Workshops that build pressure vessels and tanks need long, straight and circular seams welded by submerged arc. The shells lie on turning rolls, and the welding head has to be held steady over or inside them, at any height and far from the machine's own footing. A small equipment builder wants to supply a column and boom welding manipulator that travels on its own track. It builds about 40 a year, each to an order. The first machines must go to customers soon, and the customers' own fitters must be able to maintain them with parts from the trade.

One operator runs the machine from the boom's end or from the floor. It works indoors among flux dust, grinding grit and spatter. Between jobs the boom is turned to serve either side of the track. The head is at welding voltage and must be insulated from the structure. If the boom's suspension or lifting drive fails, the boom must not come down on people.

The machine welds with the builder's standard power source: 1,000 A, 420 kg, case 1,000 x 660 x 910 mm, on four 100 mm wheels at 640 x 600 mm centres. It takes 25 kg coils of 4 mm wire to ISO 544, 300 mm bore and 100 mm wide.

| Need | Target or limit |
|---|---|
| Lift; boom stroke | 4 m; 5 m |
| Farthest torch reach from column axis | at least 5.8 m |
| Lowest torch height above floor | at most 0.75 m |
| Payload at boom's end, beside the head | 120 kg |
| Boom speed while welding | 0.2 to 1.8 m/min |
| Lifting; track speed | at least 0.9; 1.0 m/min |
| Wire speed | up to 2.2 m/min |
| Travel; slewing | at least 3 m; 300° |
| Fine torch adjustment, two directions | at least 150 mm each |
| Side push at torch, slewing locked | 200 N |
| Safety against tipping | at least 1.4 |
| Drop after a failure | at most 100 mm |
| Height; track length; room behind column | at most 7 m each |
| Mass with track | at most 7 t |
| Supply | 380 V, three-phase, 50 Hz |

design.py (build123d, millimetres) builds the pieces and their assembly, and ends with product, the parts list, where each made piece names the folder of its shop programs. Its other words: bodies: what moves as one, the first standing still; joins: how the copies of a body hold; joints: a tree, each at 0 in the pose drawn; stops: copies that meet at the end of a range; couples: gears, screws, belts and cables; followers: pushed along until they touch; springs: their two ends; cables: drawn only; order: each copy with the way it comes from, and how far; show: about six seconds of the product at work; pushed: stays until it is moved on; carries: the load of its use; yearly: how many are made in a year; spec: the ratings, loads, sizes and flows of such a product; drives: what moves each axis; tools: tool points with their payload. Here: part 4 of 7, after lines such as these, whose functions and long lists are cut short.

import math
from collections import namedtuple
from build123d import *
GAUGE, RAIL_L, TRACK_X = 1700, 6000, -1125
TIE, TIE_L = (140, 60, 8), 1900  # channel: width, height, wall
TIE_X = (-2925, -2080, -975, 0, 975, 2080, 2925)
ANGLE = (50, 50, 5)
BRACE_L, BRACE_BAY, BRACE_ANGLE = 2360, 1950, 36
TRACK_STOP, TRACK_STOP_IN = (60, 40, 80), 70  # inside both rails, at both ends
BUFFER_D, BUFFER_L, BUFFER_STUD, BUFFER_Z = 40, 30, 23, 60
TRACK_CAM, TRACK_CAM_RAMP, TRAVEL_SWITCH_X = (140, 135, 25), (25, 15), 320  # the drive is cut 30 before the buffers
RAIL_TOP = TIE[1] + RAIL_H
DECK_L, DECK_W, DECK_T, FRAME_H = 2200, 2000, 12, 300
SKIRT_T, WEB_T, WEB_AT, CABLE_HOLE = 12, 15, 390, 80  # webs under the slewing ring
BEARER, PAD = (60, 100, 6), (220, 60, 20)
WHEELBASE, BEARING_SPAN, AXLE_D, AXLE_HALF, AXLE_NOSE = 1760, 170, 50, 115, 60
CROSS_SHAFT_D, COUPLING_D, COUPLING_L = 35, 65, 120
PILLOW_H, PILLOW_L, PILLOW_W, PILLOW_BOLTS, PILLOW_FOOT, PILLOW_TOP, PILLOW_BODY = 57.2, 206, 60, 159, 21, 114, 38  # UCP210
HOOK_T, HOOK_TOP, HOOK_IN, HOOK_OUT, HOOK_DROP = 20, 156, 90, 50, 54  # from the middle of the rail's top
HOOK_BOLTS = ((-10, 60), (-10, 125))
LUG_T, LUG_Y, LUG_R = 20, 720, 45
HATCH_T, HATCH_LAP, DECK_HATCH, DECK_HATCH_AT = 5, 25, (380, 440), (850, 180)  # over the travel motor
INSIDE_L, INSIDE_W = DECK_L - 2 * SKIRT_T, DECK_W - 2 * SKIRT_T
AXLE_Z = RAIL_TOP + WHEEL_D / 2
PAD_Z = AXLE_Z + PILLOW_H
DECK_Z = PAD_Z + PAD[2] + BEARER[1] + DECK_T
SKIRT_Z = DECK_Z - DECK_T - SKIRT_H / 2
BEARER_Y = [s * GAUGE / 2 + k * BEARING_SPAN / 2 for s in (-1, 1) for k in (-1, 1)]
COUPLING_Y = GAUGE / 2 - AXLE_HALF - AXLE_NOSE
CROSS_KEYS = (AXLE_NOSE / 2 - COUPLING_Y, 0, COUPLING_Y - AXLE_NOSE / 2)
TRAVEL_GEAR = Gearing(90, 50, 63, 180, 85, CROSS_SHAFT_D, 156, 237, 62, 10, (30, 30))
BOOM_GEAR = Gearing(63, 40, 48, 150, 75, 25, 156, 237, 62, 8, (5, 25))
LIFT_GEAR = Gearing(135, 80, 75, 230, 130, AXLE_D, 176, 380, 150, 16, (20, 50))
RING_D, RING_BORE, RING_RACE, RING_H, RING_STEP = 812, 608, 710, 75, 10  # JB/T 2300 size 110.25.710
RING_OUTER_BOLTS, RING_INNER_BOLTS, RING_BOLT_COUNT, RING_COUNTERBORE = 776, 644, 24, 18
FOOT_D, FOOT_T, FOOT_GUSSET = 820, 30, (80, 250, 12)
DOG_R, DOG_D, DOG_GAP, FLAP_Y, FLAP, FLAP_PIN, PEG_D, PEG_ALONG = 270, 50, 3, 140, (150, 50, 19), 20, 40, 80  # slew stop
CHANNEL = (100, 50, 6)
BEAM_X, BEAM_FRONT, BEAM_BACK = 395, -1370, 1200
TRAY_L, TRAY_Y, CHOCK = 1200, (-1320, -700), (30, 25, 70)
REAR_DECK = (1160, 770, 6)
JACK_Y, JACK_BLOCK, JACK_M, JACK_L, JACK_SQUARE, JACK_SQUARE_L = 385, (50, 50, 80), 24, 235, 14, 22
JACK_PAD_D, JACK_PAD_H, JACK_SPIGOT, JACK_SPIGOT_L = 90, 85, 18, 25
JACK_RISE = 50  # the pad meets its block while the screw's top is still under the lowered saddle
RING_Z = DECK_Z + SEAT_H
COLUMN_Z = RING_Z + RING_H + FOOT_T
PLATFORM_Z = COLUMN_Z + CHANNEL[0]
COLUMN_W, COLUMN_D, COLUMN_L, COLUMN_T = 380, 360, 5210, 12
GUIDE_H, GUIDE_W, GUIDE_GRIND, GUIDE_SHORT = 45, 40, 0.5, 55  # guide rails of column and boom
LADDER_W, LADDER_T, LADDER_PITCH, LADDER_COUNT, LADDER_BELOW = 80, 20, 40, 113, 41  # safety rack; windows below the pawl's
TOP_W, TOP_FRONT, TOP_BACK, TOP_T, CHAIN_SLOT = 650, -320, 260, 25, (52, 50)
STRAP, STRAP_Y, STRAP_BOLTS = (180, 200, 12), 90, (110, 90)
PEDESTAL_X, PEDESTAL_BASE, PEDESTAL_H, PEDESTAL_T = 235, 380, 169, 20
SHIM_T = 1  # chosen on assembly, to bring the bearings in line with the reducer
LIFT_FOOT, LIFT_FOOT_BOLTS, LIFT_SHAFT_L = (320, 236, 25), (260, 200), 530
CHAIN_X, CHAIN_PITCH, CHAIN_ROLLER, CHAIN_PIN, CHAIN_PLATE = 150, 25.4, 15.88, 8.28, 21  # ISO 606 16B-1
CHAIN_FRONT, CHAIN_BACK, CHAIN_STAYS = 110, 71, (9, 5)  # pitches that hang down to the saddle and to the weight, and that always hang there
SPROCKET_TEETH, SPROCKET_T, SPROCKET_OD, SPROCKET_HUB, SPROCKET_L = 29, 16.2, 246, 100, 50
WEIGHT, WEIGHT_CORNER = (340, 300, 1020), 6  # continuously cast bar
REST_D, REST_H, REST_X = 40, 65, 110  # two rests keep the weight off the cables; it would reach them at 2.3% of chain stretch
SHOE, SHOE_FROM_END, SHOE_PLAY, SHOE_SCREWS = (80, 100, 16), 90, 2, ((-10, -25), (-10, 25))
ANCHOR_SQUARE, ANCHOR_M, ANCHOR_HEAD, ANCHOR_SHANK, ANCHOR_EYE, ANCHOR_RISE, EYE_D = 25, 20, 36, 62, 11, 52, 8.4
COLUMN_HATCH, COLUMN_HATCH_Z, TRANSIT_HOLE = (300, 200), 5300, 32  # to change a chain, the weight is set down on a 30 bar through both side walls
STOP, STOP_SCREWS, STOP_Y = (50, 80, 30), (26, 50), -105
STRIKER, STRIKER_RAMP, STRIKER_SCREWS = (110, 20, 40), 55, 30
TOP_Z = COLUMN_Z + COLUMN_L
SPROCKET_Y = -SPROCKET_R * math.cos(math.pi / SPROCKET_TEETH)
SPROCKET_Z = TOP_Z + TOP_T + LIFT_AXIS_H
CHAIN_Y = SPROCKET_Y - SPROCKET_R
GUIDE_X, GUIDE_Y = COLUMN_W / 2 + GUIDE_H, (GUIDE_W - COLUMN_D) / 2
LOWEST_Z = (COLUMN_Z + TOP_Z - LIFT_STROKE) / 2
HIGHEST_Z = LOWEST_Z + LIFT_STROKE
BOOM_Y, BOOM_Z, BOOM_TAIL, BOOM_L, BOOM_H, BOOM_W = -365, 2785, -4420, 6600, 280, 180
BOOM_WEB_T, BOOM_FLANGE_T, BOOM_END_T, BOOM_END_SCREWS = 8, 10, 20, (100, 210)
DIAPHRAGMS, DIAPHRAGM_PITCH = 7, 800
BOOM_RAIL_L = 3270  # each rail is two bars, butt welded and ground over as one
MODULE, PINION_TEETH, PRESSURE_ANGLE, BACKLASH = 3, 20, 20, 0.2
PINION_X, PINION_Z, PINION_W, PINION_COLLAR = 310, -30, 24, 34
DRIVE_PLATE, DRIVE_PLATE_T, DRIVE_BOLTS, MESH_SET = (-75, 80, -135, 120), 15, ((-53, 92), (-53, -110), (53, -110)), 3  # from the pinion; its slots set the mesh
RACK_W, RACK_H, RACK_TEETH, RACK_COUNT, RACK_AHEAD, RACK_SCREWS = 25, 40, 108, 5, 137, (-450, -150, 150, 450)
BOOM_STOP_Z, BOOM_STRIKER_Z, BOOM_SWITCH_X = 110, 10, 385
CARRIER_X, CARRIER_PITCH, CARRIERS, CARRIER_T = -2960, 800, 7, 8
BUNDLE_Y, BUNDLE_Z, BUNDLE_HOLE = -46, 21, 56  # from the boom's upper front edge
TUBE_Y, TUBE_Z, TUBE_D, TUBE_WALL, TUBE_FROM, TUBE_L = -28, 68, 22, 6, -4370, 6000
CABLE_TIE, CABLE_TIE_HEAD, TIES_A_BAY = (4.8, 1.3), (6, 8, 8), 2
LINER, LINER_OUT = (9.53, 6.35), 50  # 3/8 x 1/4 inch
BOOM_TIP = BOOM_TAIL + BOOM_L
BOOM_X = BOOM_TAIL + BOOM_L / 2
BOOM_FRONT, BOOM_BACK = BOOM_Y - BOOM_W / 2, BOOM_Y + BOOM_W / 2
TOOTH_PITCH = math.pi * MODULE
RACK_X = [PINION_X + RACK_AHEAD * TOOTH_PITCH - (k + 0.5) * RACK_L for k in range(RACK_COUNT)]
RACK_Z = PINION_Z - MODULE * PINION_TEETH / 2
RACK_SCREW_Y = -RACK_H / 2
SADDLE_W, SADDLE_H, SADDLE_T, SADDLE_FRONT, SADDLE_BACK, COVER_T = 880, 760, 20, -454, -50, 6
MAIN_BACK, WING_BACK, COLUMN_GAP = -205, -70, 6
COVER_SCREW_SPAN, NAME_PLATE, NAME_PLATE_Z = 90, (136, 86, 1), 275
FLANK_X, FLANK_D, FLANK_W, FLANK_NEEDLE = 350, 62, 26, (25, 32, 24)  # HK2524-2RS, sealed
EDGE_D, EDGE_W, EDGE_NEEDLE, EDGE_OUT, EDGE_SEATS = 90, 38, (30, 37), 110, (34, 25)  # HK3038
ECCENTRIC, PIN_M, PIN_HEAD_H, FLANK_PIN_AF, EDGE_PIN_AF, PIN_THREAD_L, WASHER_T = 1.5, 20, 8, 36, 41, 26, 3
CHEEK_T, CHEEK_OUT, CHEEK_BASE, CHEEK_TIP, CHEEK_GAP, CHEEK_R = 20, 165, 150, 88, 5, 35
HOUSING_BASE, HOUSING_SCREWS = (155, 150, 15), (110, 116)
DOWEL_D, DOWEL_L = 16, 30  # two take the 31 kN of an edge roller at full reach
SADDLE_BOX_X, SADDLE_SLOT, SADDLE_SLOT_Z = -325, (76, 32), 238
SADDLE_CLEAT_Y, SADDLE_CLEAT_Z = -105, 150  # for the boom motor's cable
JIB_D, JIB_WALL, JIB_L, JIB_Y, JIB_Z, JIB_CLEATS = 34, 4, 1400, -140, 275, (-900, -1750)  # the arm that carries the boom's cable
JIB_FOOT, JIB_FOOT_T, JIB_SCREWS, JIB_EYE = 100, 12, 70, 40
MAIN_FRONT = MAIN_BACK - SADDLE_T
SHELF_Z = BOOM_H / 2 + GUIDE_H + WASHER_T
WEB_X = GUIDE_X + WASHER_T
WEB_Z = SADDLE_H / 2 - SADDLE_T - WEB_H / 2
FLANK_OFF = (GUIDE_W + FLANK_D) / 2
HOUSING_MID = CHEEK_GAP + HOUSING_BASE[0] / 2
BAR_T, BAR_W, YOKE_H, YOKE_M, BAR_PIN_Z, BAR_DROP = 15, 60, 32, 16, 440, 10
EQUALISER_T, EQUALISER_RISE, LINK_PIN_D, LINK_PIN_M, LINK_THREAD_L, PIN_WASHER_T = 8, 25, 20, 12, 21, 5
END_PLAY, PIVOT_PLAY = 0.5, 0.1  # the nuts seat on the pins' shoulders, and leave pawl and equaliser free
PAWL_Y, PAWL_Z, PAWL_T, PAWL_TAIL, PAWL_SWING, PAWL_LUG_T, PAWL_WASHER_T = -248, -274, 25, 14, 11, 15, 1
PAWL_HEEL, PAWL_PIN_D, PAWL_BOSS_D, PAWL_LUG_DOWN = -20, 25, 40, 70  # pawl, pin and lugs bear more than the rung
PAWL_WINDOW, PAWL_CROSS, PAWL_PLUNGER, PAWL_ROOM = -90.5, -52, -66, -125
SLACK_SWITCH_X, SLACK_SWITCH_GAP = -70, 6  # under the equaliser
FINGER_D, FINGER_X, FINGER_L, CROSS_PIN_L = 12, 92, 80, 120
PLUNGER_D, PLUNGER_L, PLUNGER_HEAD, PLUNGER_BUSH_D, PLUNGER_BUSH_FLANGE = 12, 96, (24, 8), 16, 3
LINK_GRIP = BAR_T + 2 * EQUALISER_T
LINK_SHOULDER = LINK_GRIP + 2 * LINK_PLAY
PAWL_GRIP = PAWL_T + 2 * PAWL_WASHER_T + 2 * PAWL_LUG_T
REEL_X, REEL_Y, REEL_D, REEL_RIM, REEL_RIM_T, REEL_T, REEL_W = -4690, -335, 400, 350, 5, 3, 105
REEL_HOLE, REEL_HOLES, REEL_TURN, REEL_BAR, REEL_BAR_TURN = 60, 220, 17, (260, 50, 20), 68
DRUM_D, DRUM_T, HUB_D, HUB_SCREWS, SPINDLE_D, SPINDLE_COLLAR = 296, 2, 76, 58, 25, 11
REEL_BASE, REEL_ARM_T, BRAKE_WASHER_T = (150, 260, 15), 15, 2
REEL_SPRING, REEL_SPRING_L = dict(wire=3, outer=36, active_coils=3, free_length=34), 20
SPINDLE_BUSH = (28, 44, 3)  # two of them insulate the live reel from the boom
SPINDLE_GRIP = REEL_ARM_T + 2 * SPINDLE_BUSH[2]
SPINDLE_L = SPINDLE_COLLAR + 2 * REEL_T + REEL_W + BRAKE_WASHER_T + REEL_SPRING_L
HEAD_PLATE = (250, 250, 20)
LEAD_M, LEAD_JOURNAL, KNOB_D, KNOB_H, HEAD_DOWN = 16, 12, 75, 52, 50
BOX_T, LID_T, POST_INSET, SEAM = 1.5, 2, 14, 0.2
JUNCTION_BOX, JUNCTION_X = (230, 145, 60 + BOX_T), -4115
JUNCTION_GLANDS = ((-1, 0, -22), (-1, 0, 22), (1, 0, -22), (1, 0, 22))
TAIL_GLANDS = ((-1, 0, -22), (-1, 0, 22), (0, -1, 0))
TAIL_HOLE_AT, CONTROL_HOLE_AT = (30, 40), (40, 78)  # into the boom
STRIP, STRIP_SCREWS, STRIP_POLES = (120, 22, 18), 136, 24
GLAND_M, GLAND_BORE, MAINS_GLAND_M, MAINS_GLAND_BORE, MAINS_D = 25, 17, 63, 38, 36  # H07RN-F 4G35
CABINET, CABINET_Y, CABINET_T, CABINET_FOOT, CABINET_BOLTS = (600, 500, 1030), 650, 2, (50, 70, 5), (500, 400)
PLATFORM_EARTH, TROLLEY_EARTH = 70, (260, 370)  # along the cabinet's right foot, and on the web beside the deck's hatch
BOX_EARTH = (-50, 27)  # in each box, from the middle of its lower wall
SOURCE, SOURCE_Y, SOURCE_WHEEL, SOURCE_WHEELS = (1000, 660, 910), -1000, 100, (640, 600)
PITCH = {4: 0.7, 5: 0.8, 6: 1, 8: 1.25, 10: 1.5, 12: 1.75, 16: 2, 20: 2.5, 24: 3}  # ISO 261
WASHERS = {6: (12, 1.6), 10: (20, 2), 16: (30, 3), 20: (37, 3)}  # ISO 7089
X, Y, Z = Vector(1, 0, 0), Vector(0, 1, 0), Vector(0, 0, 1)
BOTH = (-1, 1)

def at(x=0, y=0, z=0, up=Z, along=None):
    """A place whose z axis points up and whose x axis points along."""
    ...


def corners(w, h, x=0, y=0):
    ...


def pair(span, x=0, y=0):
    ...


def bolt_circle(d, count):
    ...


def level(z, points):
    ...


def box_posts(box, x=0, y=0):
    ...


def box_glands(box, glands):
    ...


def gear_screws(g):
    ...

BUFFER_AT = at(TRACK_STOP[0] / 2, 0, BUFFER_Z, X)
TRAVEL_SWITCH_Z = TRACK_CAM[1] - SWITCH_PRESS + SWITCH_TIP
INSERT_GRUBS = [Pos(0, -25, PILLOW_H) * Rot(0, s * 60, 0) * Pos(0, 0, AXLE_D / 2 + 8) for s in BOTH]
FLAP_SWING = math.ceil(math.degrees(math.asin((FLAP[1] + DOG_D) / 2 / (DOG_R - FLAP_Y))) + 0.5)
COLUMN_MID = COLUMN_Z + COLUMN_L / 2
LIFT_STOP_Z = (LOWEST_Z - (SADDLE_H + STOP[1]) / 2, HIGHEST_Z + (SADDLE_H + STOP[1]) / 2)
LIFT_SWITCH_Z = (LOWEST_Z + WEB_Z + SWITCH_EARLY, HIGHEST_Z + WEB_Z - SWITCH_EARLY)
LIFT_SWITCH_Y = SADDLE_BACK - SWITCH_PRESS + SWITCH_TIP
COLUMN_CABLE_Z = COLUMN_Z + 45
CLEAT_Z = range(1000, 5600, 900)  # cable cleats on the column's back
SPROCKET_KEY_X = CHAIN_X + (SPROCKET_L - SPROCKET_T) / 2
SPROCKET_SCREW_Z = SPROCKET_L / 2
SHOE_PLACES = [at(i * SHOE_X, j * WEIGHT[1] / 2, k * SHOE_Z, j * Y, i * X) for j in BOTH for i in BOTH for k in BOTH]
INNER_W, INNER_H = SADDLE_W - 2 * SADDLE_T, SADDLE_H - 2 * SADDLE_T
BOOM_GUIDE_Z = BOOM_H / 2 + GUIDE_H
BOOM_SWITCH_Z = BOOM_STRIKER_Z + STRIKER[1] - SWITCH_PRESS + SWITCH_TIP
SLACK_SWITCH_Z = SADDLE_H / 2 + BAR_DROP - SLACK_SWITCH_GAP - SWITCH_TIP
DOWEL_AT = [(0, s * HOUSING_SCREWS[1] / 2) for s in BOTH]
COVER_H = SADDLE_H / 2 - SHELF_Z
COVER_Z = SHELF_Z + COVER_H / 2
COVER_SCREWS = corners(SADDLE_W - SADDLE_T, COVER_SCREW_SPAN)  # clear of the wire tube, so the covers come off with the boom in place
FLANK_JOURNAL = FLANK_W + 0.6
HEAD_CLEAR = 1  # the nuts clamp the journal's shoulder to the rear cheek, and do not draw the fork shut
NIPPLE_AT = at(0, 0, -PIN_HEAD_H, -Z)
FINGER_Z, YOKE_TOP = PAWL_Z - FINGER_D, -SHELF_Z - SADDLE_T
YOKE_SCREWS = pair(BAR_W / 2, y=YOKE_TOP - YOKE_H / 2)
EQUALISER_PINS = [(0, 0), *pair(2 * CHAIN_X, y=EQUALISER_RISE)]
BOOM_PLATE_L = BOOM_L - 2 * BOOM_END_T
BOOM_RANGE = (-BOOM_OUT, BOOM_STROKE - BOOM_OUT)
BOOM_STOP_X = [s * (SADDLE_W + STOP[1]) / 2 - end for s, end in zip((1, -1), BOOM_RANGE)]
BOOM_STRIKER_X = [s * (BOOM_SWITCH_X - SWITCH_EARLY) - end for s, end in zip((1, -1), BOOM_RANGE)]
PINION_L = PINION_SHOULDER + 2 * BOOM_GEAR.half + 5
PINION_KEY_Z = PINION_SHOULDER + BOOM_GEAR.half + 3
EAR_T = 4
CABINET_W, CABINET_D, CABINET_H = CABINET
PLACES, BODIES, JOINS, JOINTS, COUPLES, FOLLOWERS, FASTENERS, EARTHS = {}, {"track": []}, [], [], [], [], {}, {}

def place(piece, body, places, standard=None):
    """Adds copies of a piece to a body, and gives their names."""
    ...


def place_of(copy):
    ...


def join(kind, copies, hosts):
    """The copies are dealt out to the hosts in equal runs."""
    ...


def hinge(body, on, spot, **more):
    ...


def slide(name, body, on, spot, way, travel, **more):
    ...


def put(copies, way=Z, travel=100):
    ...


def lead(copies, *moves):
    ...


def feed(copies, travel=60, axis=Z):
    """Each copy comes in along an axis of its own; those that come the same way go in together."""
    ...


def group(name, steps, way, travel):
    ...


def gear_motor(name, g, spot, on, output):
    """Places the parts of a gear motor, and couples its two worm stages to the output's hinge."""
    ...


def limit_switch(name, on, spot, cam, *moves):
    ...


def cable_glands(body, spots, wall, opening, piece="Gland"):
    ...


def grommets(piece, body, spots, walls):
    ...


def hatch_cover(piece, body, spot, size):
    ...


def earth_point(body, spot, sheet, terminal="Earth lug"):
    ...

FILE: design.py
def wall_box(body, spot, piece, size, glands, posts, unit, screws):
    """A folded box with its glands and what it houses; its standoffs hold it to the wall behind."""
    box = place(piece, body, [spot])
    steps = feed(box) + earth_point(body, spot * Pos(BOX_EARTH[0], BOX_EARTH[1] - size[1] / 2, BOX_T), box)
    steps += cable_glands(body, [spot * p for p in box_glands(size, glands)], BOX_T, [Plane(spot).z_dir * 200])
    steps += feed(place(posts, body, [spot * p for p in level(BOX_T, box_posts(size))])) + feed(place(unit, body, [spot * Pos(0, 0, BOX_T)]), size[2])
    return steps + feed(place("Unit screw", body, [spot * p for p in level(BOX_T + EAR_T, pair(screws))], "ISO7380 M5x12"), size[2])


def lid_screws(body, lid, size):
    return feed(place("Lid screw", body, [lid * p for p in level(LID_T, box_posts(size))], "ISO7380 M5x10"))


def junction_box(piece, glands, body, spot, fittings=()):
    lid = spot * Pos(0, 0, JUNCTION_BOX[2])
    steps = wall_box(body, spot, piece, JUNCTION_BOX, glands, "Short standoff", "Terminal strip", STRIP_SCREWS)
    return steps + list(fittings) + feed(place("Junction lid", body, [lid])) + lid_screws(body, lid, JUNCTION_BOX)


# Welds are MAG welds, but for the earth studs. Set screws, and screws in parts that turn or in a motor's mounting, go in with thread locker.
# ---- Track
ties = place("Tie", "track", [at(TRACK_X + x, 0, TIE[1], Y) for x in TIE_X])
rails = place("Rail", "track", [Pos(TRACK_X, s * GAUGE / 2, TIE[1]) for s in BOTH])
braces = place("Brace", "track", [Pos(TRACK_X + k * BRACE_BAY, 0, TIE[1]) * Rot(0, 0, -BRACE_ANGLE if k else BRACE_ANGLE) * at(0, -ANGLE[0] / 2, 0, X) for k in (-1, 0, 1)])
track_stops = place("Track stop", "track", [at(TRACK_X + i * TIE_X[-1], j * (GAUGE / 2 - TRACK_STOP_IN), TIE[1], Z, -i * X) for i in BOTH for j in BOTH])
buffers = place("Track buffer", "track", [place_of(stop) * BUFFER_AT for stop in track_stops])
track_cams = place("Track cam", "track", [at(TRACK_X + s * TIE_X[-2], TIE_L / 2 + TRACK_CAM[2], 0, -Y) for s in BOTH])
for rail in rails:
    join("weld", ties, [rail])
join("weld", braces, ties[0:5:2])
join("weld", braces, ties[2::2])
join("weld", track_stops, [ties[0], ties[-1]])
join("weld", track_cams, [ties[1], ties[-2]])
ORDER = [{"put": ties}] + put(track_stops + track_cams) + put(braces) + put(rails) + feed(buffers)
HOOK_REACH = DECK_L / 2 + HOOK_T + BUFFER_L + TRACK_STOP[0] / 2
TRAVEL_RANGE = (TRACK_X + TIE_X[0] + HOOK_REACH, TRACK_X + TIE_X[-1] - HOOK_REACH)

# ---- Trolley
TRAVEL_AT = at(WHEELBASE / 2, 0, AXLE_Z, Y, -X)
slide("travel", "trolley", "track", (0, 0, RAIL_TOP), X, TRAVEL_RANGE)
deck = place("Deck", "trolley", [Pos(0, 0, DECK_Z - DECK_T)])
side_skirts = [place(piece, "trolley", [at(0, s * INSIDE_W / 2, SKIRT_Z, s * Y)])[0] for piece, s in zip(("Side skirt", "Switch skirt"), BOTH)]
end_skirts = place("End skirt", "trolley", [at(s * INSIDE_L / 2, 0, SKIRT_Z, s * X, s * Y) for s in BOTH])
bearers = place("Bearer", "trolley", [at(0, y, DECK_Z - DECK_T - BEARER[1] / 2, X) for y in BEARER_Y])
wheel_pads = place("Bearing pad", "trolley", [Pos(s * WHEELBASE / 2, y, PAD_Z) for y in BEARER_Y for s in BOTH])
cross_webs = place("Cross web", "trolley", [at(s * WEB_AT - WEB_T / 2, 0, SKIRT_Z, X) for s in BOTH])
long_webs = place("Long web", "trolley", [at(0, s * WEB_AT - WEB_T / 2, SKIRT_Z, Y) for s in BOTH])
hanger = place("Motor hanger", "trolley", [TRAVEL_AT * Pos(0, 0, -TRAVEL_GEAR.half - WEB_T)])
lifting_hooks = place("Lifting hook", "trolley", [at(i * DECK_L / 2, j * LUG_Y, DECK_Z - LUG_R - 2, -i * Y, i * X) for i in BOTH for j in BOTH])
ring_seat = place("Ring seat", "trolley", [Pos(0, 0, DECK_Z)])
FLAP_AT = Pos(0, FLAP_Y, DECK_Z)
pegs = place("Slew stop peg", "trolley", [FLAP_AT * Rot(0, 0, s * FLAP_SWING) * Pos(-s * (FLAP[1] + PEG_D) / 2, PEG_ALONG) for s in BOTH])
join("weld", side_skirts + end_skirts + bearers + cross_webs + long_webs + hanger + ring_seat + pegs, deck)
join("weld", wheel_pads, bearers)
join("weld", lifting_hooks, end_skirts)
for skirt in end_skirts:
    join("weld", side_skirts + bearers, [skirt])
for web in cross_webs:
    join("weld", long_webs + side_skirts, [web])
steps = put(deck) + put(ring_seat + pegs)
for batch in (bearers, wheel_pads, cross_webs, long_webs + hanger, end_skirts, side_skirts):
    steps += put(batch, -Z, FRAME_H)
steps += feed(lifting_hooks, 50, X)
steps += earth_point("trolley", at(WEB_AT + WEB_T / 2, *TROLLEY_EARTH, X, -Y), cross_webs[1:], "Bonding lug")
steps += put(place("Slew stop lever", "slew stop", [FLAP_AT])) + put(place("Slew stop screw", "trolley", [FLAP_AT]))
steps += feed(place("Slew stop nut", "trolley", [FLAP_AT * at(0, 0, -DECK_T, -Z)], "ISO4032 M16"))
steps += grommets("Large grommet", "trolley", [Pos(0, 0, DECK_Z), at(WEB_AT + WEB_T / 2, 2 * CABLE_HOLE, SKIRT_Z, X)], deck + cross_webs[1:])
steps += grommets("Small grommet", "trolley", [place_of(long_webs[1]) * Pos(0, 0, WEB_T)], long_webs[1:])
TRAVEL_SWITCHES = [at(s * TRAVEL_SWITCH_X, INSIDE_W / 2, TRAVEL_SWITCH_Z, -Y, -X) for s in BOTH]
for name, spot, cam in zip(("travel left switch", "travel right switch"), TRAVEL_SWITCHES, track_cams):
    steps += limit_switch(name, "trolley", spot, cam, -100 * Y)


def pillow_blocks(on, body, seats):
    steps = feed(place("Pillow block", on, seats) + place("Pillow ring", body, seats), 150, Y)
    return steps + feed(place("Bearing grub", body, [seat * p for seat in seats for p in INSERT_GRUBS], "ISO4026 M8x8"), 150)


def wheel_set(body, end, side):
    spot = at(end * WHEELBASE / 2, side * GAUGE / 2, AXLE_Z, -side * Y)
    seats = [at(end * WHEELBASE / 2, (side * GAUGE + k * BEARING_SPAN) / 2, PAD_Z, -Z, -k * X) for k in BOTH]
    axle, key = place("Driven axle" if end > 0 else "Idle axle", body, [spot]), place("Wheel key", body, [spot])
    tyre = place("Plain wheel" if side > 0 else "Flanged wheel", body, [spot])
    join("press", key, axle)  # all keys sit tight in P9 seats, and are drawn size on size
    build = put(axle) + put(key, X, 20) + put(tyre, side * Y, 200) + pillow_blocks("trolley", body, seats)
    if end > 0:
        nose_key = place("Shaft key", body, [spot * Pos(0, 0, AXLE_HALF + AXLE_NOSE / 2)])
        join("press", nose_key, axle)
        build += put(nose_key, X, 20)
    return build, pillow_bolts("trolley", seats)


def pillow_bolts(body, seats):
    return place("Pillow bolt", body, [seat * p for seat in seats for p in level(PILLOW_FOOT, pair(PILLOW_BOLTS))], "flange bolt DIN6921 M16x40")


wheel_bolts = []
for side, body, tyre, rail in zip(BOTH, ("front idle wheel", "rear idle wheel"), ("Flanged wheel-1", "Plain wheel-1"), rails):
    build, bolts = wheel_set(body, -1, side)
    hinge(body, "trolley", at(-WHEELBASE / 2, side * GAUGE / 2, AXLE_Z, Y))
    COUPLES.append({"follows": body, "drive": "travel", "between": [tyre, rail], "friction": True})
    steps += group(body, build, -Z, FRAME_H)
    wheel_bolts += bolts
hinge("driven axle", "trolley", TRAVEL_AT)
COUPLES.append({"follows": "driven axle", "drive": "travel", "between": ["Flanged wheel-2", rails[0]], "friction": True})
CROSS_AT = at(WHEELBASE / 2, 0, AXLE_Z, Y)
cross_shaft = place("Cross shaft", "driven axle", [CROSS_AT])
cross_keys = place("Shaft key", "driven axle", [CROSS_AT * Pos(0, 0, z) for z in CROSS_KEYS])
couplings = place("Coupling", "driven axle", [CROSS_AT * Pos(0, 0, s * COUPLING_Y) for s in BOTH])
coupling_screws = place("Set screw", "driven axle", [place_of(c) * at(0, CROSS_SHAFT_D / 2 + 16, s * COUPLING_L / 4, Y) for c in couplings for s in BOTH], "ISO4026 M10x16")
join("press", cross_keys, cross_shaft)
build = put(cross_shaft) + put(cross_keys, X, 20) + put(gear_motor("Travel", TRAVEL_GEAR, TRAVEL_AT, "trolley", "driven axle"), Y, GAUGE / 2)
for side, coupling in zip(BOTH, couplings):
    one_set, bolts = wheel_set("driven axle", 1, side)
    build += put([coupling], side * Y) + group(f"wheel set at {coupling}", one_set, side * Y, 100)
    wheel_bolts += bolts
steps += group("driven axle", build + feed(coupling_screws), -Z, FRAME_H + 50) + feed(wheel_bolts, FRAME_H)
steps += feed(place("Travel gear screw", "trolley", [TRAVEL_AT * p for p in level(TRAVEL_GEAR.half, gear_screws(TRAVEL_GEAR))], "ISO4762 M10x140"), 150)
ORDER += group("trolley", steps, Z, FRAME_H) + hatch_cover("Deck hatch", "trolley", Pos(*DECK_HATCH_AT, DECK_Z), DECK_HATCH)
rail_hooks = place("Rail hook", "trolley", [at(i * (DECK_L + HOOK_T) / 2 - j * HOOK_T / 2, j * GAUGE / 2, RAIL_TOP, j * X, j * Y) for i in BOTH for j in BOTH])
hook_bolts = place("Hook bolt", "trolley", [at(i * (DECK_L / 2 + HOOK_T), j * (GAUGE / 2 + u), RAIL_TOP + v, i * X) for i in BOTH for j in BOTH for u, v in HOOK_BOLTS], "ISO4017 M12x35")
ORDER += [step for hook, (i, j) in zip(rail_hooks, corners(2, 2)) for step in lead([hook], 120 * i * X, -40 * j * Y, 400 * Z)] + feed(hook_bolts)

# ---- Slewing ring, column and platform
LOCKS = [f"slew lock {k}" for k in (1, 2, 3, 4)]
LOCK_OPEN = 360 * JACK_RISE / PITCH[JACK_M]
LOCK_LOOSE = 720
JOINTS.append({"name": "slew", "type": "hinge", "on": "trolley", "moves": "column", "at": [0, 0, RING_Z + RING_H / 2], "axis": [0, 0, 1], "range": [-180, 180],
               "after": dict.fromkeys(LOCKS, LOCK_LOOSE), "holds_by": ["Jack pad-1", "Deck-1"]})
hinge("slew stop", "trolley", FLAP_AT, range=[-FLAP_SWING, FLAP_SWING])
ORDER += put(place("Slewing outer ring", "trolley", [Pos(0, 0, RING_Z)]) + place("Slewing inner ring", "column", [Pos(0, 0, RING_Z)]))
ORDER += feed(place("Ring screw", "trolley", level(RING_Z + RING_H - RING_STEP - RING_COUNTERBORE, bolt_circle(RING_OUTER_BOLTS, RING_BOLT_COUNT)), "ISO4762 M16x70"), 100)
foot = place("Foot plate", "column", [Pos(0, 0, COLUMN_Z - FOOT_T)])
column_front = place("Column front", "column", [at(0, COLUMN_T - COLUMN_D / 2, COLUMN_MID, -Y)])
column_back = place("Column back", "column", [at(0, COLUMN_D / 2, COLUMN_MID, -Y)])
column_sides = place("Column left", "column", [at(-COLUMN_W / 2, 0, COLUMN_MID, X)]) + place("Column right", "column", [at(COLUMN_W / 2 - COLUMN_T, 0, COLUMN_MID, X)])
column_rails = place("Column rail", "column", [at(s * (GUIDE_X - GUIDE_H / 2), GUIDE_Y, COLUMN_MID, along=s * X) for s in BOTH])
safety_rack = place("Safety rack", "column", [at(0, -COLUMN_D / 2, BOOM_Z + PAWL_Z + PAWL_WINDOW + (LADDER_COUNT // 2 - LADDER_BELOW) * LADDER_PITCH, -Y)])
foot_gussets = place("Foot gusset", "column", [at(s * COLUMN_W / 2, y, COLUMN_Z, -s * Y, s * X) for s in BOTH for y in (0, COLUMN_D / 3)])
back_gussets = place("Foot gusset", "column", [at(s * COLUMN_W / 3, COLUMN_D / 2, COLUMN_Z, X) for s in BOTH])
cleats = place("Cable cleat", "column", [Pos(0, COLUMN_D / 2, z) for z in CLEAT_Z])
beams = place("Platform beam", "column", [at(s * BEAM_X, (BEAM_FRONT + BEAM_BACK) / 2, COLUMN_Z + CHANNEL[0] / 2, -s * Y, Z) for s in BOTH])
trays = place("Wheel tray", "column", [at(0, y, PLATFORM_Z, X) for y in TRAY_Y])
tray_bars = place("Tray bar", "column", [at(s * TRAY_L / 2, sum(TRAY_Y) / 2, PLATFORM_Z, s * Y, -s * X) for s in BOTH])
CHOCK_X = SOURCE_WHEELS[0] / 2 + math.sqrt(CHOCK[1] * (SOURCE_WHEEL - CHOCK[1])) + CHOCK[0] / 2 + 0.2
chocks = place("Chock", "column", [at(s * CHOCK_X, y, PLATFORM_Z + CHANNEL[2] + CHOCK[1] / 2, Y) for y in TRAY_Y for s in BOTH])
rear_deck = place("Rear deck", "column", [Pos(0, BEAM_BACK - REAR_DECK[1] / 2, PLATFORM_Z)])
CABINET_Z = PLATFORM_Z + REAR_DECK[2] + CABINET_FOOT[1]
cabinet_feet = place("Cabinet foot", "column", [at(s * CABINET_BOLTS[0] / 2, CABINET_Y + CABINET_D / 2, CABINET_Z - CABINET_FOOT[1] / 2, -Y) for s in BOTH])
JACKS = corners(2 * BEAM_X + JACK_BLOCK[0], 2 * JACK_Y)
jack_blocks = place("Jack block", "column", level(DECK_Z + JACK_PAD_H + JACK_RISE, JACKS))
for wall in (column_front, column_back):
    join("weld", column_sides, wall)
join("weld", column_rails, column_sides)
join("weld", safety_rack, column_front)
dog = place("Slew dog", "column", [Pos(0, -DOG_R, DECK_Z + DOG_GAP)])  # welded on last, when the foot has been faced
rests = place("Weight rest", "column", level(COLUMN_Z, pair(2 * REST_X)))
join("weld", column_front + column_back + column_sides + foot_gussets + back_gussets + beams + dog + rests, foot)
join("weld", foot_gussets, column_sides)
join("weld", back_gussets + cleats, column_back)
for beam, tray in zip(beams, trays):
    join("weld", trays + rear_deck, [beam])
    join("weld", tray_bars, [tray])
join("weld", chocks, trays)
join("weld", cabinet_feet, rear_deck)
join("weld", jack_blocks, beams)
steps = put(foot) + put(rests) + put(column_front) + put(column_sides, Y, COLUMN_D) + put(column_back, Y) + put(column_rails + safety_rack, -Y) + put(cleats, Y)
for batch in (foot_gussets + back_gussets, beams, jack_blocks + trays + rear_deck, tray_bars + chocks + cabinet_feet):
    steps += put(batch)
steps += put(dog, -Z) + earth_point("column", at((CABINET_BOLTS[0] + CABINET_FOOT[0]) / 2, CABINET_Y + PLATFORM_EARTH, CABINET_Z - CABINET_FOOT[1] / 2, X, -Y), cabinet_feet[1:], "Bonding lug")
for lock, spot in zip(LOCKS, level(DECK_Z, JACKS)):
    screw, pad = place("Jack screw", lock, [spot * Pos(0, 0, JACK_PAD_H)]), place("Jack pad", lock, [spot])
    join("press", pad, screw)
    JOINTS.append({"name": lock, "type": "screw", "on": "column", "moves": lock, "at": list(spot.position), "axis": [0, 0, 1], "pitch": PITCH[JACK_M], "range": [0, LOCK_OPEN]})
    steps += put(screw, Z, JACK_L) + put(pad, -Z)
ORDER += group("column", steps, Z, 300) + feed(place("Foot bolt", "column", level(COLUMN_Z, bolt_circle(RING_INNER_BOLTS, RING_BOLT_COUNT)), "ISO4762 M16x55"))
foot_grommet = place("Large grommet", "column", [Pos(0, 0, COLUMN_Z)])
join("press", foot_grommet, foot)
ORDER += put(foot_grommet, Z, COLUMN_L + 50) + grommets("Column grommet", "column", [at(0, COLUMN_D / 2, COLUMN_CABLE_Z, Y)], column_back)

# ---- Saddle
SADDLE = Pos(0, 0, BOOM_Z)
LIFT_RANGE = (LOWEST_Z - BOOM_Z, HIGHEST_Z - BOOM_Z)
slide("lift", "saddle", "column", (0, GUIDE_Y, BOOM_Z), Z, LIFT_RANGE)
slide("boom", "boom", "saddle", (0, BOOM_Y, BOOM_Z), X, BOOM_RANGE)
saddle_plate = place("Saddle plate", "saddle", [SADDLE * at(0, MAIN_BACK, 0, -Y)])
saddle_sides = place("Saddle side", "saddle", [SADDLE * at(x, 0, 0, X) for x in (-SADDLE_W / 2, INNER_W / 2)])
saddle_caps = place("Saddle cap", "saddle", [SADDLE * Pos(0, 0, z) for z in (-SADDLE_H / 2, INNER_H / 2)])
shelves = place("Saddle shelf", "saddle", [SADDLE * Pos(0, 0, z) for z in (-SHELF_Z - SADDLE_T, SHELF_Z)])
saddle_webs = place("Saddle web", "saddle", [SADDLE * at(x, 0, s * WEB_Z, X) for s in BOTH for x in (-WEB_X - SADDLE_T, WEB_X)])
PAWL_AT = SADDLE * at(0, PAWL_Y, PAWL_Z, X)
pawl_lugs = place("Pawl lug", "saddle", [PAWL_AT * Pos(0, 0, s * (PAWL_GRIP - PAWL_LUG_T) / 2) for s in BOTH])
join("weld", saddle_sides + saddle_caps + shelves + saddle_webs + pawl_lugs, saddle_plate)
for side in saddle_sides:
    join("weld", saddle_caps + shelves, [side])
saddle_cleats = place("Cable cleat", "saddle", [SADDLE * at(-INNER_W / 2, SADDLE_CLEAT_Y, s * SADDLE_CLEAT_Z, Z, -Y) for s in BOTH])
join("weld", saddle_cleats, saddle_sides[:1])
join("weld", saddle_webs, saddle_caps)
steps = put(saddle_plate) + put(pawl_lugs + saddle_webs, -Y, 200) + put(shelves, -Y) + put(saddle_sides, -Y, 420) + put(saddle_caps[:1], -Z) + put(saddle_caps[1:]) + put(saddle_cleats, Y)

# Fall catch: the draw bar's finger holds the pawl's tail up for as long as the chains pull
slide("draw bar", "draw bar", "saddle", (0, CHAIN_Y, BOOM_Z), Z, (-BAR_DROP, 0), holds_by="load")  # the load is the chains' pull of 13.6 kN
hinge("pawl", "saddle", PAWL_AT, range=[0, PAWL_SWING])
PLUNGER_AT = SADDLE * Pos(0, PAWL_Y + PAWL_PLUNGER, PAWL_Z + PAWL_TAIL)
slide("catch plunger", "catch plunger", "saddle", PLUNGER_AT.position, Z, (-1.5 * BAR_DROP, 0))
bush = place("Plunger bush", "saddle", [SADDLE * Pos(0, PAWL_Y + PAWL_PLUNGER, -SHELF_Z - SADDLE_T)])
pawl, pawl_pin = place("Pawl", "pawl", [PAWL_AT]), place("Pawl pin", "saddle", [PAWL_AT * Pos(0, 0, -PAWL_GRIP / 2)])
cross_pin = place("Cross pin", "pawl", [PAWL_AT * Pos(PAWL_CROSS, 0, -PAWL_T / 2)])
draw_bar = place("Draw bar", "draw bar", [SADDLE * at(0, CHAIN_Y, 0, -Y)])
yoke = place("Draw yoke", "draw bar", [SADDLE * at(0, CHAIN_Y - BAR_T / 2, 0, -Y)])
finger = place("Finger", "draw bar", [place_of(yoke[0]) * Pos(FINGER_X, FINGER_Z)])
join("press", bush, shelves[:1])
join("press", cross_pin, pawl)
join("press", finger, yoke)


def pin_nuts(body, pins, shoulder, *moves):
    washers = place("Pin washer", body, [place_of(p) * Pos(0, 0, shoulder) for p in pins])
    return lead(washers, *moves) + lead(place("Pin nut", body, [place_of(w) * Pos(0, 0, PIN_WASHER_T) for w in washers], "ISO7040 M12"), *moves)


steps += put(draw_bar, Z, SADDLE_H) + group("draw yoke", put(yoke) + feed(finger), -Y, 250)
steps += feed(place("Yoke screw", "draw bar", [place_of(yoke[0]) * p for p in level(BAR_T, YOKE_SCREWS)], f"ISO4762 M{YOKE_M}x30"), 250)
steps += lead(bush, -30 * Z, -200 * Y) + put(place("Catch spring", "saddle", [PLUNGER_AT * Pos(0, 0, PLUNGER_HEAD[1])]), -Y, 200)
steps += lead(place("Catch plunger", "catch plunger", [PLUNGER_AT]), -90 * Z, -200 * Y)
steps += put(place("Pawl washer", "saddle", [PAWL_AT * at(0, 0, s * (PAWL_T / 2 + 0.1), s * Z) for s in BOTH]), -Y, 250) + [{"group": "pawl", "steps": put(pawl) + put(cross_pin, X)}]
steps += lead(["@pawl"], -100 * Y, 22 * Z, -250 * Y)

steps[-1]["aside"] = {"Catch plunger-1": [0, 0, PAWL_BOSS_D / 2 - PAWL_TAIL + 1]}
steps += lead(pawl_pin, -90 * X, -250 * Y) + pin_nuts("saddle", pawl_pin, PAWL_GRIP + END_PLAY, 22 * X, -40 * Z, -250 * Y)
EQUALISER_AT = SADDLE * at(0, CHAIN_Y, BAR_PIN_Z, -Y)
steps += put(place("Equaliser", "draw bar", [EQUALISER_AT * Pos(0, 0, z) for z in (-LINK_GRIP / 2, BAR_T / 2)]))
shackles = place("Chain shackle", "draw bar", [EQUALISER_AT * p for p in level(0, EQUALISER_PINS[1:])])
link_pins = place("Link pin", "draw bar", [EQUALISER_AT * p for p in level(-LINK_SHOULDER / 2, EQUALISER_PINS)])
steps += put(shackles) + put(link_pins, Y) + pin_nuts("draw bar", link_pins, LINK_SHOULDER, -40 * Y)


def roller(kind, body, spot, width, joint, rail, way, travel=100):
    """A roller on its grease-packed needle bearing, turned by the rail."""
    ring, needles = place(f"{kind} roller", body, [spot]), place(f"{kind} needle bearing", body, [spot * Pos(0, 0, -width / 2)])
    join("press", needles, ring)
    hinge(body, "saddle", spot)
    COUPLES.append({"follows": body, "drive": joint, "between": ring + [rail], "friction": True})
    return group(body, put(ring) + feed(needles), way, travel)


def lock_nuts(spots):
    return [step for k in (0, 1) for step in feed(place("Eccentric nut", "saddle", [p * Pos(0, 0, k * PIN_M / 2) for p in spots], "ISO4035 M20"), 25)]


def roller_set(name, joint, rail, wall, origin, out, off, flank_in):
    """Three rollers round a rail. origin: on the rail's edge, in the saddle's outer face; out runs along the rail, off leaves its edge."""
    base_at = at(*(origin + off * HOUSING_MID), out, off)
    base = place("Housing base", "saddle", [base_at])
    cheeks = [place(piece, "saddle", [at(*(origin + s * Y * (GUIDE_W + CHEEK_T) / 2), out.cross(off), out)])[0] for piece, s in zip(("Front cheek", "Rear cheek"), BOTH)]
    join("weld", cheeks, base)
    build = group(f"{name} housing", put(base) + put(cheeks, out), out, 100)
    build += feed(place("Housing screw", "saddle", [base_at * p for p in level(HOUSING_BASE[2], corners(*HOUSING_SCREWS))], "ISO4762 M12x30"), 200)
    dowels = place("Housing dowel", "saddle", [base_at * p for p in level(-DOWEL_L / 2, DOWEL_AT)])
    join("press", dowels, [wall])
    join("press", dowels, base)
    build += feed(dowels, 200)
    pin_at, fork = at(*(origin + out * EDGE_OUT + off * EDGE_D / 2), Y, out), GUIDE_W / 2 + CHEEK_T
    build += roller("Edge", f"{name} edge roller", at(*(pin_at.position + out * ECCENTRIC), Y, -off), EDGE_W, joint, rail, out)
    build += put(place("Side washer", "saddle", [pin_at * at(ECCENTRIC, 0, s * GUIDE_W / 2, -s * Z) for s in BOTH]), out)
    pin = place("Edge pin", "saddle", [pin_at * Pos(0, 0, -fork - HEAD_CLEAR)])
    build += put(pin, -Y, 120) + feed(place("Grease nipple", "saddle", [place_of(pin[0]) * NIPPLE_AT]), 20)
    build += feed(place("Thrust washer", "saddle", [pin_at * Pos(0, 0, fork)]), 30) + lock_nuts([pin_at * Pos(0, 0, fork + WASHER_T)])
    flanks = [at(*(origin - out * flank_in + s * Y * FLANK_OFF), off, out) for s in BOTH]
    build += put(place("Thrust washer", "saddle", flanks, "ISO7089 M20"), -off, 30)
    for word, spot, s in zip(("front", "rear"), flanks, BOTH):
        build += roller("Flank", f"{name} {word} roller", at(*(spot * Pos(ECCENTRIC, 0, -FLANK_JOURNAL / 2)).position, off, -s * Y), FLANK_NEEDLE[2], joint, rail, -off, 40)
    build += put(place("Flank pin", "saddle", [p * Pos(0, 0, -FLANK_JOURNAL) for p in flanks]), -off, 80)
    return build + lock_nuts([p * Pos(0, 0, WASHER_T + SADDLE_T) for p in flanks])


for i, hand in zip(BOTH, ("left", "right")):
    for j, height in zip(BOTH, ("lower", "upper")):
        steps += roller_set(f"column {height} {hand}", "lift", column_rails[i > 0], saddle_caps[j > 0], Vector(i * GUIDE_X, GUIDE_Y, BOOM_Z + j * SADDLE_H / 2), j * Z, i * X, SADDLE_H / 2 - WEB_Z)
        steps += roller_set(f"boom {height} {hand}", "boom", f"Boom rail-{3 + j}", saddle_sides[i > 0], Vector(i * SADDLE_W / 2, BOOM_Y, BOOM_Z + j * BOOM_GUIDE_Z), i * X, j * Z, SADDLE_W / 2 - FLANK_X)


def strikers(body, spots):
    seats = [s * p for s in spots for p in level(STRIKER[2], pair(STRIKER_SCREWS, y=STRIKER[1] / 2))]
    steps = feed(place("Striker", body, spots)) + feed(place("Striker washer", body, seats, "ISO7089 M6"))
    return steps + feed(place("Striker screw", body, [p * Pos(0, 0, WASHERS[6][1]) for p in seats], "ISO7380 M6x50"))


def stop_blocks(body, spots):
    return feed(place("Stop block", body, spots)) + feed(place("Stop screw", body, [s * p for s in spots for p in level(STOP[2], corners(*STOP_SCREWS))], "ISO4762 M8x40"))


SLACK_SWITCH_AT = SADDLE * at(SLACK_SWITCH_X, MAIN_FRONT, SLACK_SWITCH_Z, -Y)
steps += limit_switch("slack chain switch", "saddle", SLACK_SWITCH_AT, "Equaliser-2", -30 * Z, -300 * Y)
for name, s, cam in (("boom in switch", 1, "Striker-2"), ("boom out switch", -1, "Striker-3")):
    steps += limit_switch(name, "saddle", SADDLE * at(s * BOOM_SWITCH_X, MAIN_FRONT, BOOM_SWITCH_Z, -Y, -X), cam, -20 * Z, -300 * Y)
SADDLE_BOX_AT = SADDLE * at(SADDLE_BOX_X, MAIN_BACK, 0, Y, Z)
steps += strikers("saddle", [SADDLE * at(-WEB_X, SADDLE_BACK - STRIKER[1], WEB_Z, X, -Z)]) + junction_box("Junction box", JUNCTION_GLANDS, "saddle", SADDLE_BOX_AT)
JIB_AT = SADDLE * at(-SADDLE_W / 2, JIB_Y, JIB_Z, -X)
jib_foot, jib = place("Cable arm foot", "saddle", [JIB_AT]), place("Cable arm", "saddle", [JIB_AT * Pos(0, 0, JIB_FOOT_T)])
jib_eyes = place("Cable eye", "saddle", [SADDLE * at(x, JIB_Y, JIB_Z, -X) for x in JIB_CLEATS])
join("weld", jib_foot + jib_eyes, jib)
steps += group("cable arm", put(jib_foot) + feed(jib) + feed(jib_eyes, JIB_L), -X, 100)
steps += feed(place("Cap screw", "saddle", [JIB_AT * p for p in level(JIB_FOOT_T, corners(JIB_SCREWS, JIB_SCREWS))], "ISO4762 M8x30"), 300)
jib_plug = place("Arm plug", "saddle", [JIB_AT * Pos(0, 0, JIB_FOOT_T + JIB_L)])
join("press", jib_plug, jib)
steps += feed(jib_plug) + grommets("Small grommet", "saddle", [place_of(eye) * Pos(0, JIB_EYE, CARRIER_T) for eye in jib_eyes], jib_eyes)
ORDER += group("saddle", steps, Z, TOP_Z - BOOM_Z + SADDLE_H)
ORDER += stop_blocks("column", [at(s * COLUMN_W / 2, STOP_Y, z, s * X) for z in LIFT_STOP_Z for s in BOTH])
for name, z in zip(("lift down switch", "lift up switch"), LIFT_SWITCH_Z):
    ORDER += limit_switch(name, "column", at(-COLUMN_W / 2, LIFT_SWITCH_Y, z, -X, -Z), "Striker-1", -100 * X)

# ---- Counterweight and lift drive
ANCHOR_Z = SPROCKET_Z + (0.5 - CHAIN_BACK) * CHAIN_PITCH
WEIGHT_AT = Pos(0, 0, ANCHOR_Z - ANCHOR_RISE - WEIGHT[2] / 2)
slide("counterweight", "counterweight", "column", WEIGHT_AT.position, -Z, LIFT_RANGE)
steps = put(place("Counterweight", "counterweight", [WEIGHT_AT])) + feed(place("Weight shoe", "counterweight", [WEIGHT_AT * p for p in SHOE_PLACES]))
steps += feed(place("Shoe screw", "counterweight", [WEIGHT_AT * s * p for s in SHOE_PLACES for p in level(SHOE[2], SHOE_SCREWS)], "ISO10642 M8x30"))
steps += put(place("Anchor nut", "counterweight", level(ANCHOR_Z - ANCHOR_RISE, pair(2 * CHAIN_X)), "ISO4032 M20"))
anchors = place("Chain anchor", "counterweight", level(ANCHOR_Z, pair(2 * CHAIN_X)))
ORDER += group("counterweight", steps + put(anchors), Z, TOP_Z - ANCHOR_Z + 1200)
top_plate = place("Top plate", "column", [Pos(0, 0, TOP_Z)])
straps = place("Top strap", "column", [at(s * COLUMN_W / 2, STRAP_Y, TOP_Z - STRAP[1] / 2, s * X) for s in BOTH])
top_gussets = place("Top gusset", "column", [at(s * (COLUMN_W / 2 + STRAP[2]), STRAP_Y, TOP_Z, s * Y, s * X) for s in BOTH])
pedestals = place("Pedestal", "column", [at(s * PEDESTAL_X, SPROCKET_Y, TOP_Z + TOP_T, X) for s in BOTH])
top_pads = place("Bearing pad", "column", [at(s * PEDESTAL_X, SPROCKET_Y, TOP_Z + TOP_T + PEDESTAL_H, Z, Y) for s in BOTH])
join("weld", straps + top_gussets + pedestals, top_plate)
join("weld", top_gussets, straps)
join("weld", top_pads, pedestals)
ORDER += group("column head", put(top_plate) + put(straps, -Z) + put(top_gussets, -Z) + put(pedestals) + put(top_pads), Z, 250)
ORDER += feed(place("Strap bolt", "column", [place_of(s) * p for s in straps for p in level(STRAP[2], corners(*STRAP_BOLTS))], "ISO4017 M12x25"))
LIFT_AT, SHAFT_AT = (at(0, SPROCKET_Y, SPROCKET_Z, -X, s * Y) for s in (1, -1))
hinge("sprocket shaft", "column", SHAFT_AT)
shaft = place("Sprocket shaft", "sprocket shaft", [SHAFT_AT])
shaft_keys = place("Wheel key", "sprocket shaft", [SHAFT_AT]) + place("Sprocket key", "sprocket shaft", [SHAFT_AT * Pos(0, 0, s * SPROCKET_KEY_X) for s in BOTH])
sprockets = place("Sprocket", "sprocket shaft", [at(s * CHAIN_X, SPROCKET_Y, SPROCKET_Z, s * X, -Y) for s in BOTH])
chains = place("Chain", "column", [at(s * CHAIN_X, SPROCKET_Y, SPROCKET_Z, X) for s in BOTH])
SHACKLE_Z = SPROCKET_Z - CHAIN_FRONT * CHAIN_PITCH
chain_ends = [end for body, y, z in (("draw bar", CHAIN_Y, SHACKLE_Z), ("counterweight", 0, ANCHOR_Z))
              for end in place("Chain end", body, [at(s * CHAIN_X, y, z + CHAIN_PITCH / 2, X, Z) for s in BOTH])]
join("linked", chain_ends, shackles + anchors)
# The chains are open, not closed belts: each is pinned to a shackle at one end and to an anchor at the other
COUPLES.append({"follows": "sprocket shaft", "drive": "lift", "ratio": 360 / (SPROCKET_TEETH * CHAIN_PITCH), "between": [sprockets[0], shackles[0]], "belt": chains[0]})
COUPLES.append({"follows": "counterweight", "drive": "sprocket shaft", "ratio": SPROCKET_TEETH * CHAIN_PITCH / 360, "between": [anchors[1], sprockets[1]], "belt": chains[1]})
seats = [at(s * PEDESTAL_X, SPROCKET_Y, SPROCKET_Z - PILLOW_H, Z, -s * Y) for s in BOTH]
ORDER += put(place("Bearing shim", "column", [seat * Pos(0, 0, -SHIM_T) for seat in seats]))
join("press", shaft_keys, shaft)
lift_unit = gear_motor("Lift", LIFT_GEAR, LIFT_AT, "column", "sprocket shaft") + place("Lift brake", "column", [LIFT_AT])
steps = put(shaft) + put(shaft_keys, -Y, 20) + put(lift_unit, -X, 400) + feed(sprockets, 300)
steps += feed(place("Sprocket screw", "sprocket shaft", [place_of(s) * at(-AXLE_D / 2 - 25, 0, SPROCKET_SCREW_Z, -X) for s in sprockets], "ISO4026 M10x25"), 30)
ORDER += group("lift drive", steps + pillow_blocks("column", "sprocket shaft", seats), Z, 300) + feed(pillow_bolts("column", seats), 150)
ORDER += feed(place("Lift gear bolt", "column", level(TOP_Z + TOP_T + LIFT_FOOT[2], corners(*LIFT_FOOT_BOLTS[::-1], 0, SPROCKET_Y)), "ISO4762 M16x50"), 400)
ORDER += [{"put": chains + chain_ends, "in_place": "threaded"}] + hatch_cover("Column hatch", "column", at(0, COLUMN_D / 2, COLUMN_HATCH_Z, Y), COLUMN_HATCH)

# ---- Boom
BOOM_AT = Pos(BOOM_X, BOOM_Y, BOOM_Z)
BOOM_TOP = BOOM_Z + BOOM_H / 2
boom_front = place("Boom front", "boom", [BOOM_AT * at(0, BOOM_WEB_T - BOOM_W / 2, 0, -Y)])
boom_back = place("Boom back", "boom", [BOOM_AT * at(0, BOOM_W / 2, 0, -Y)])
boom_flanges = place("Boom flange", "boom", [BOOM_AT * Pos(0, 0, z) for z in (-BOOM_H / 2, BOOM_H / 2 - BOOM_FLANGE_T)])
diaphragms = place("Diaphragm", "boom", [BOOM_AT * at((k - DIAPHRAGMS // 2) * DIAPHRAGM_PITCH, 0, 0, X) for k in range(DIAPHRAGMS)])
boom_ends = place("Boom end", "boom", [BOOM_AT * at(s * BOOM_PLATE_L / 2, 0, 0, s * X) for s in BOTH])
boom_rails = place("Boom rail", "boom", [BOOM_AT * at(i * BOOM_RAIL_L / 2, 0, j * (BOOM_H + GUIDE_H) / 2, X, j * Z) for j in BOTH for i in BOTH])
CARRIER_AT = [CARRIER_X + k * CARRIER_PITCH for k in range(CARRIERS)]
carriers = place("Cable carrier", "boom", [at(x, BOOM_FRONT, BOOM_TOP, X) for x in CARRIER_AT])
wire_tube = place("Wire tube", "boom", [at(TUBE_FROM, BOOM_FRONT + TUBE_Y, BOOM_TOP + TUBE_Z, X)])
join("weld", diaphragms, boom_back)
for flange, end in zip(boom_flanges, boom_ends):
    join("weld", boom_back + boom_front + diaphragms, [flange])
    join("weld", boom_back + boom_front + boom_flanges, [end])
join("weld", boom_rails, boom_flanges)
join("weld", boom_rails[0::2], boom_rails[1::2])
join("weld", carriers, boom_front)
join("weld", carriers[:-1], wire_tube)
steps = put(boom_back) + put(boom_flanges, -Y) + put(diaphragms, -Y, BOOM_W) + put(boom_front, -Y) + feed(boom_ends)
steps += put(boom_rails[0::2], -Y, BOOM_W) + put(boom_rails[1::2], -Y, BOOM_W) + put(carriers, -Y) + put(wire_tube)
# The racks' screw holes are drilled from the ground rail, with a rack offcut in mesh across each butt
racks = place("Rack", "boom", [at(x, BOOM_BACK, BOOM_Z + RACK_Z, Y, -X) for x in RACK_X])
steps += feed(racks[0::2]) + feed(racks[1::2]) + feed(place("Rack screw", "boom", [place_of(r) * Pos(x, RACK_SCREW_Y, RACK_W) for r in racks for x in RACK_SCREWS], "ISO10642 M8x35"))
ORDER += group("boom", steps, -X, BOOM_TIP + SADDLE_W)
ORDER += grommets("Carrier grommet", "boom", [place_of(c) * Pos(BUNDLE_Y, BUNDLE_Z, CARRIER_T) for c in carriers], carriers)
liner = place("Wire liner", "boom", [place_of(wire_tube[0]) * Pos(0, 0, -LINER_OUT)])
liner_clips = place("Liner clip", "boom", [place_of(wire_tube[0]) * end for end in (at(up=-Z), Pos(0, 0, TUBE_L))])
union = place("Conduit union", "boom", [place_of(wire_tube[0]) * Pos(0, 0, TUBE_L + LINER_OUT)])
join("crimp", liner_clips, liner)
join("press", union, liner)
ORDER += put(liner, -X, TUBE_L + 2 * LINER_OUT) + feed(liner_clips) + feed(union)
cable_ties = place("Cable tie", "boom", [at(x + k * CARRIER_PITCH / (TIES_A_BAY + 1), BOOM_FRONT, BOOM_TOP, X) for x in CARRIER_AT[:-2] for k in range(1, TIES_A_BAY + 1)])
join("tie", cable_ties, wire_tube)
ORDER += [{"put": cable_ties, "in_place": "tied"}]
ORDER += stop_blocks("boom", [at(x, BOOM_BACK, BOOM_Z + BOOM_STOP_Z, Y, Z) for x in BOOM_STOP_X])
ORDER += strikers("boom", [at(x, BOOM_BACK, BOOM_Z + BOOM_STRIKER_Z, Y, -X) for x in BOOM_STRIKER_X])
DRIVE_AT = SADDLE * at(PINION_X, MAIN_BACK + DRIVE_PLATE_T + BOOM_GEAR.half, PINION_Z, Y, Z)
DRIVE_PLATE_AT = SADDLE * at(PINION_X, MAIN_BACK + DRIVE_PLATE_T, PINION_Z, -Y)
PINION_AT = SADDLE * at(PINION_X, BOOM_BACK + RACK_W - PINION_W, PINION_Z, Y, -Z)
hinge("pinion", "saddle", PINION_AT)
pinion, pinion_key = place("Pinion", "pinion", [PINION_AT]), place("Pinion key", "pinion", [PINION_AT * Pos(0, 0, PINION_KEY_Z)])
join("press", pinion_key, pinion)
COUPLES.append({"follows": "pinion", "drive": "boom", "ratio": -360 / (PINION_TEETH * TOOTH_PITCH), "between": [pinion[0], racks[1]]})
steps = put(pinion) + put(pinion_key, -Z, 20) + put(place("Drive plate", "saddle", [DRIVE_PLATE_AT]), Y, 150)
steps += put(gear_motor("Boom", BOOM_GEAR, DRIVE_AT, "saddle", "pinion"), Y, 150)
steps += feed(place("Pinion washer", "pinion", [PINION_AT * Pos(0, 0, PINION_L + 1)])) + feed(place("Pinion screw", "pinion", [PINION_AT * Pos(0, 0, PINION_L + 6)], "ISO4762 M8x20"))
steps += feed(place("Boom gear screw", "saddle", [DRIVE_AT * p for p in level(BOOM_GEAR.half, gear_screws(BOOM_GEAR))], "ISO4762 M8x110"), 150)
drive_seats = [DRIVE_PLATE_AT * at(x, y, 0, -Z) for x, y in DRIVE_BOLTS]
ORDER += group("boom drive", steps, Y, 500) + feed(place("Drive washer", "saddle", drive_seats, "ISO7089 M16"))
ORDER += feed(place("Drive bolt", "saddle", [p * Pos(0, 0, WASHERS[16][1]) for p in drive_seats], "ISO4762 M16x35"))
# The covers go on when the eccentrics are set
covers = place("Saddle cover", "saddle", [SADDLE * at(0, SADDLE_FRONT, s * COVER_Z, -Y) for s in BOTH])
ORDER += put(covers[:1], -Z, COVER_H) + put(covers[1:], Z, COVER_H)
ORDER += feed(place("Sunk screw", "saddle", [place_of(c) * p for c in covers for p in level(COVER_T, COVER_SCREWS)], "ISO10642 M6x16"))
name_plate = place("Name plate", "saddle", [SADDLE * at(0, SADDLE_FRONT - COVER_T, NAME_PLATE_Z, -Y)])
join("glue", name_plate, covers[1:])
ORDER += feed(name_plate)

# ---- Wire reel
SPINDLE_AT = at(REEL_X, REEL_Y, BOOM_Z, -Y)
REEL_AT = SPINDLE_AT * Rot(0, 0, REEL_TURN) * Pos(0, 0, SPINDLE_COLLAR + REEL_T)
hinge("reel", "boom", REEL_AT, holds_by=["Brake washer-1", "Reel cheek-2"])
reel_base, reel_arm = place("Reel base", "boom", [at(BOOM_TAIL, BOOM_Y, BOOM_Z, -X)]), place("Reel arm", "boom", [SPINDLE_AT * Pos(0, 0, -REEL_ARM_T - SPINDLE_BUSH[2])])
reel_cheeks = place("Reel cheek", "reel", [REEL_AT * Pos(0, 0, z) for z in (-REEL_T, REEL_W)])
reel_rims = place("Reel rim", "reel", [REEL_AT * Pos(0, 0, z) for z in (-REEL_T - REEL_RIM_T, REEL_W + REEL_T)])
drum = place("Reel drum", "reel", [REEL_AT])
join("weld", reel_arm, reel_base)
join("weld", reel_rims, reel_cheeks)
join("weld", drum, reel_cheeks[:1])
hub_screws = place("Unit screw", "reel", [REEL_AT * at(x, y, z, way) for z, way in ((-REEL_T, -Z), (REEL_W + REEL_T, Z)) for x, y in bolt_circle(HUB_SCREWS, 3)])
ORDER += group("reel bracket", put(reel_base) + put(reel_arm, -X), -X, 100)
ORDER += feed(place("End screw", "boom", [place_of(reel_base[0]) * p for p in level(REEL_BASE[2], corners(*BOOM_END_SCREWS))], "ISO4762 M16x40"))
ORDER += feed(place("Spindle bush", "boom", [place_of(reel_arm[0]) * face for face in (Pos(), at(0, 0, REEL_ARM_T, -Z))]), 30, -Z)
ORDER += feed(place("Reel spindle", "boom", [SPINDLE_AT])) + feed(place("Thrust washer", "boom", [SPINDLE_AT * at(0, 0, -SPINDLE_GRIP, -Z)]))
ORDER += feed(place("Spindle nut", "boom", [SPINDLE_AT * at(0, 0, -SPINDLE_GRIP - WASHER_T, -Z)], "ISO7040 M20"))
steps = put(reel_cheeks[:1]) + put(reel_rims[:1], Y) + feed(drum) + feed(place("Reel hub", "reel", [REEL_AT]), 120) + feed(hub_screws[:3])
steps += feed(place("Wire coil", "reel", [REEL_AT * Pos(0, 0, 0.2)]), 120) + group("reel cover", put(reel_cheeks[1:]) + feed(reel_rims[1:]), -Y, 50) + feed(hub_screws[3:])
ORDER += group("reel", steps, -Y, 200) + feed(place("Brake washer", "boom", [REEL_AT * Pos(0, 0, REEL_W + REEL_T)]))
ORDER += feed(place("Reel spring", "boom", [SPINDLE_AT * Pos(0, 0, SPINDLE_L - REEL_SPRING_L)]))
ORDER += feed(place("Reel bar", "boom", [SPINDLE_AT * Pos(0, 0, SPINDLE_L) * Rot(0, 0, REEL_BAR_TURN)]))  # tight on the spindle's shoulder
TAIL_BOX_AT = at(JUNCTION_X, BOOM_FRONT, BOOM_Z, -Y)
ORDER += junction_box("Tail box", TAIL_GLANDS, "boom", TAIL_BOX_AT, grommets("Small grommet", "boom", [TAIL_BOX_AT * Pos(*TAIL_HOLE_AT, BOX_T)], boom_front))

spare_glands = [copy for copy in BODIES["boom"] if copy.startswith("Gland-")][:2]
ORDER += grommets("Gland plug", "boom", [place_of(g) * Pos(0, 0, GLAND_M + 2) for g in spare_glands], spare_glands)

# ---- Head slides
HEAD_AT = at(BOOM_TIP, BOOM_Y, BOOM_Z, X)
ORDER += feed(place("Head plate", "boom", [HEAD_AT])) + feed(place("End screw", "boom", [HEAD_AT * p for p in level(HEAD_PLATE[2], corners(*BOOM_END_SCREWS))]))
LEAD_RATIO = PITCH[LEAD_M] / 360
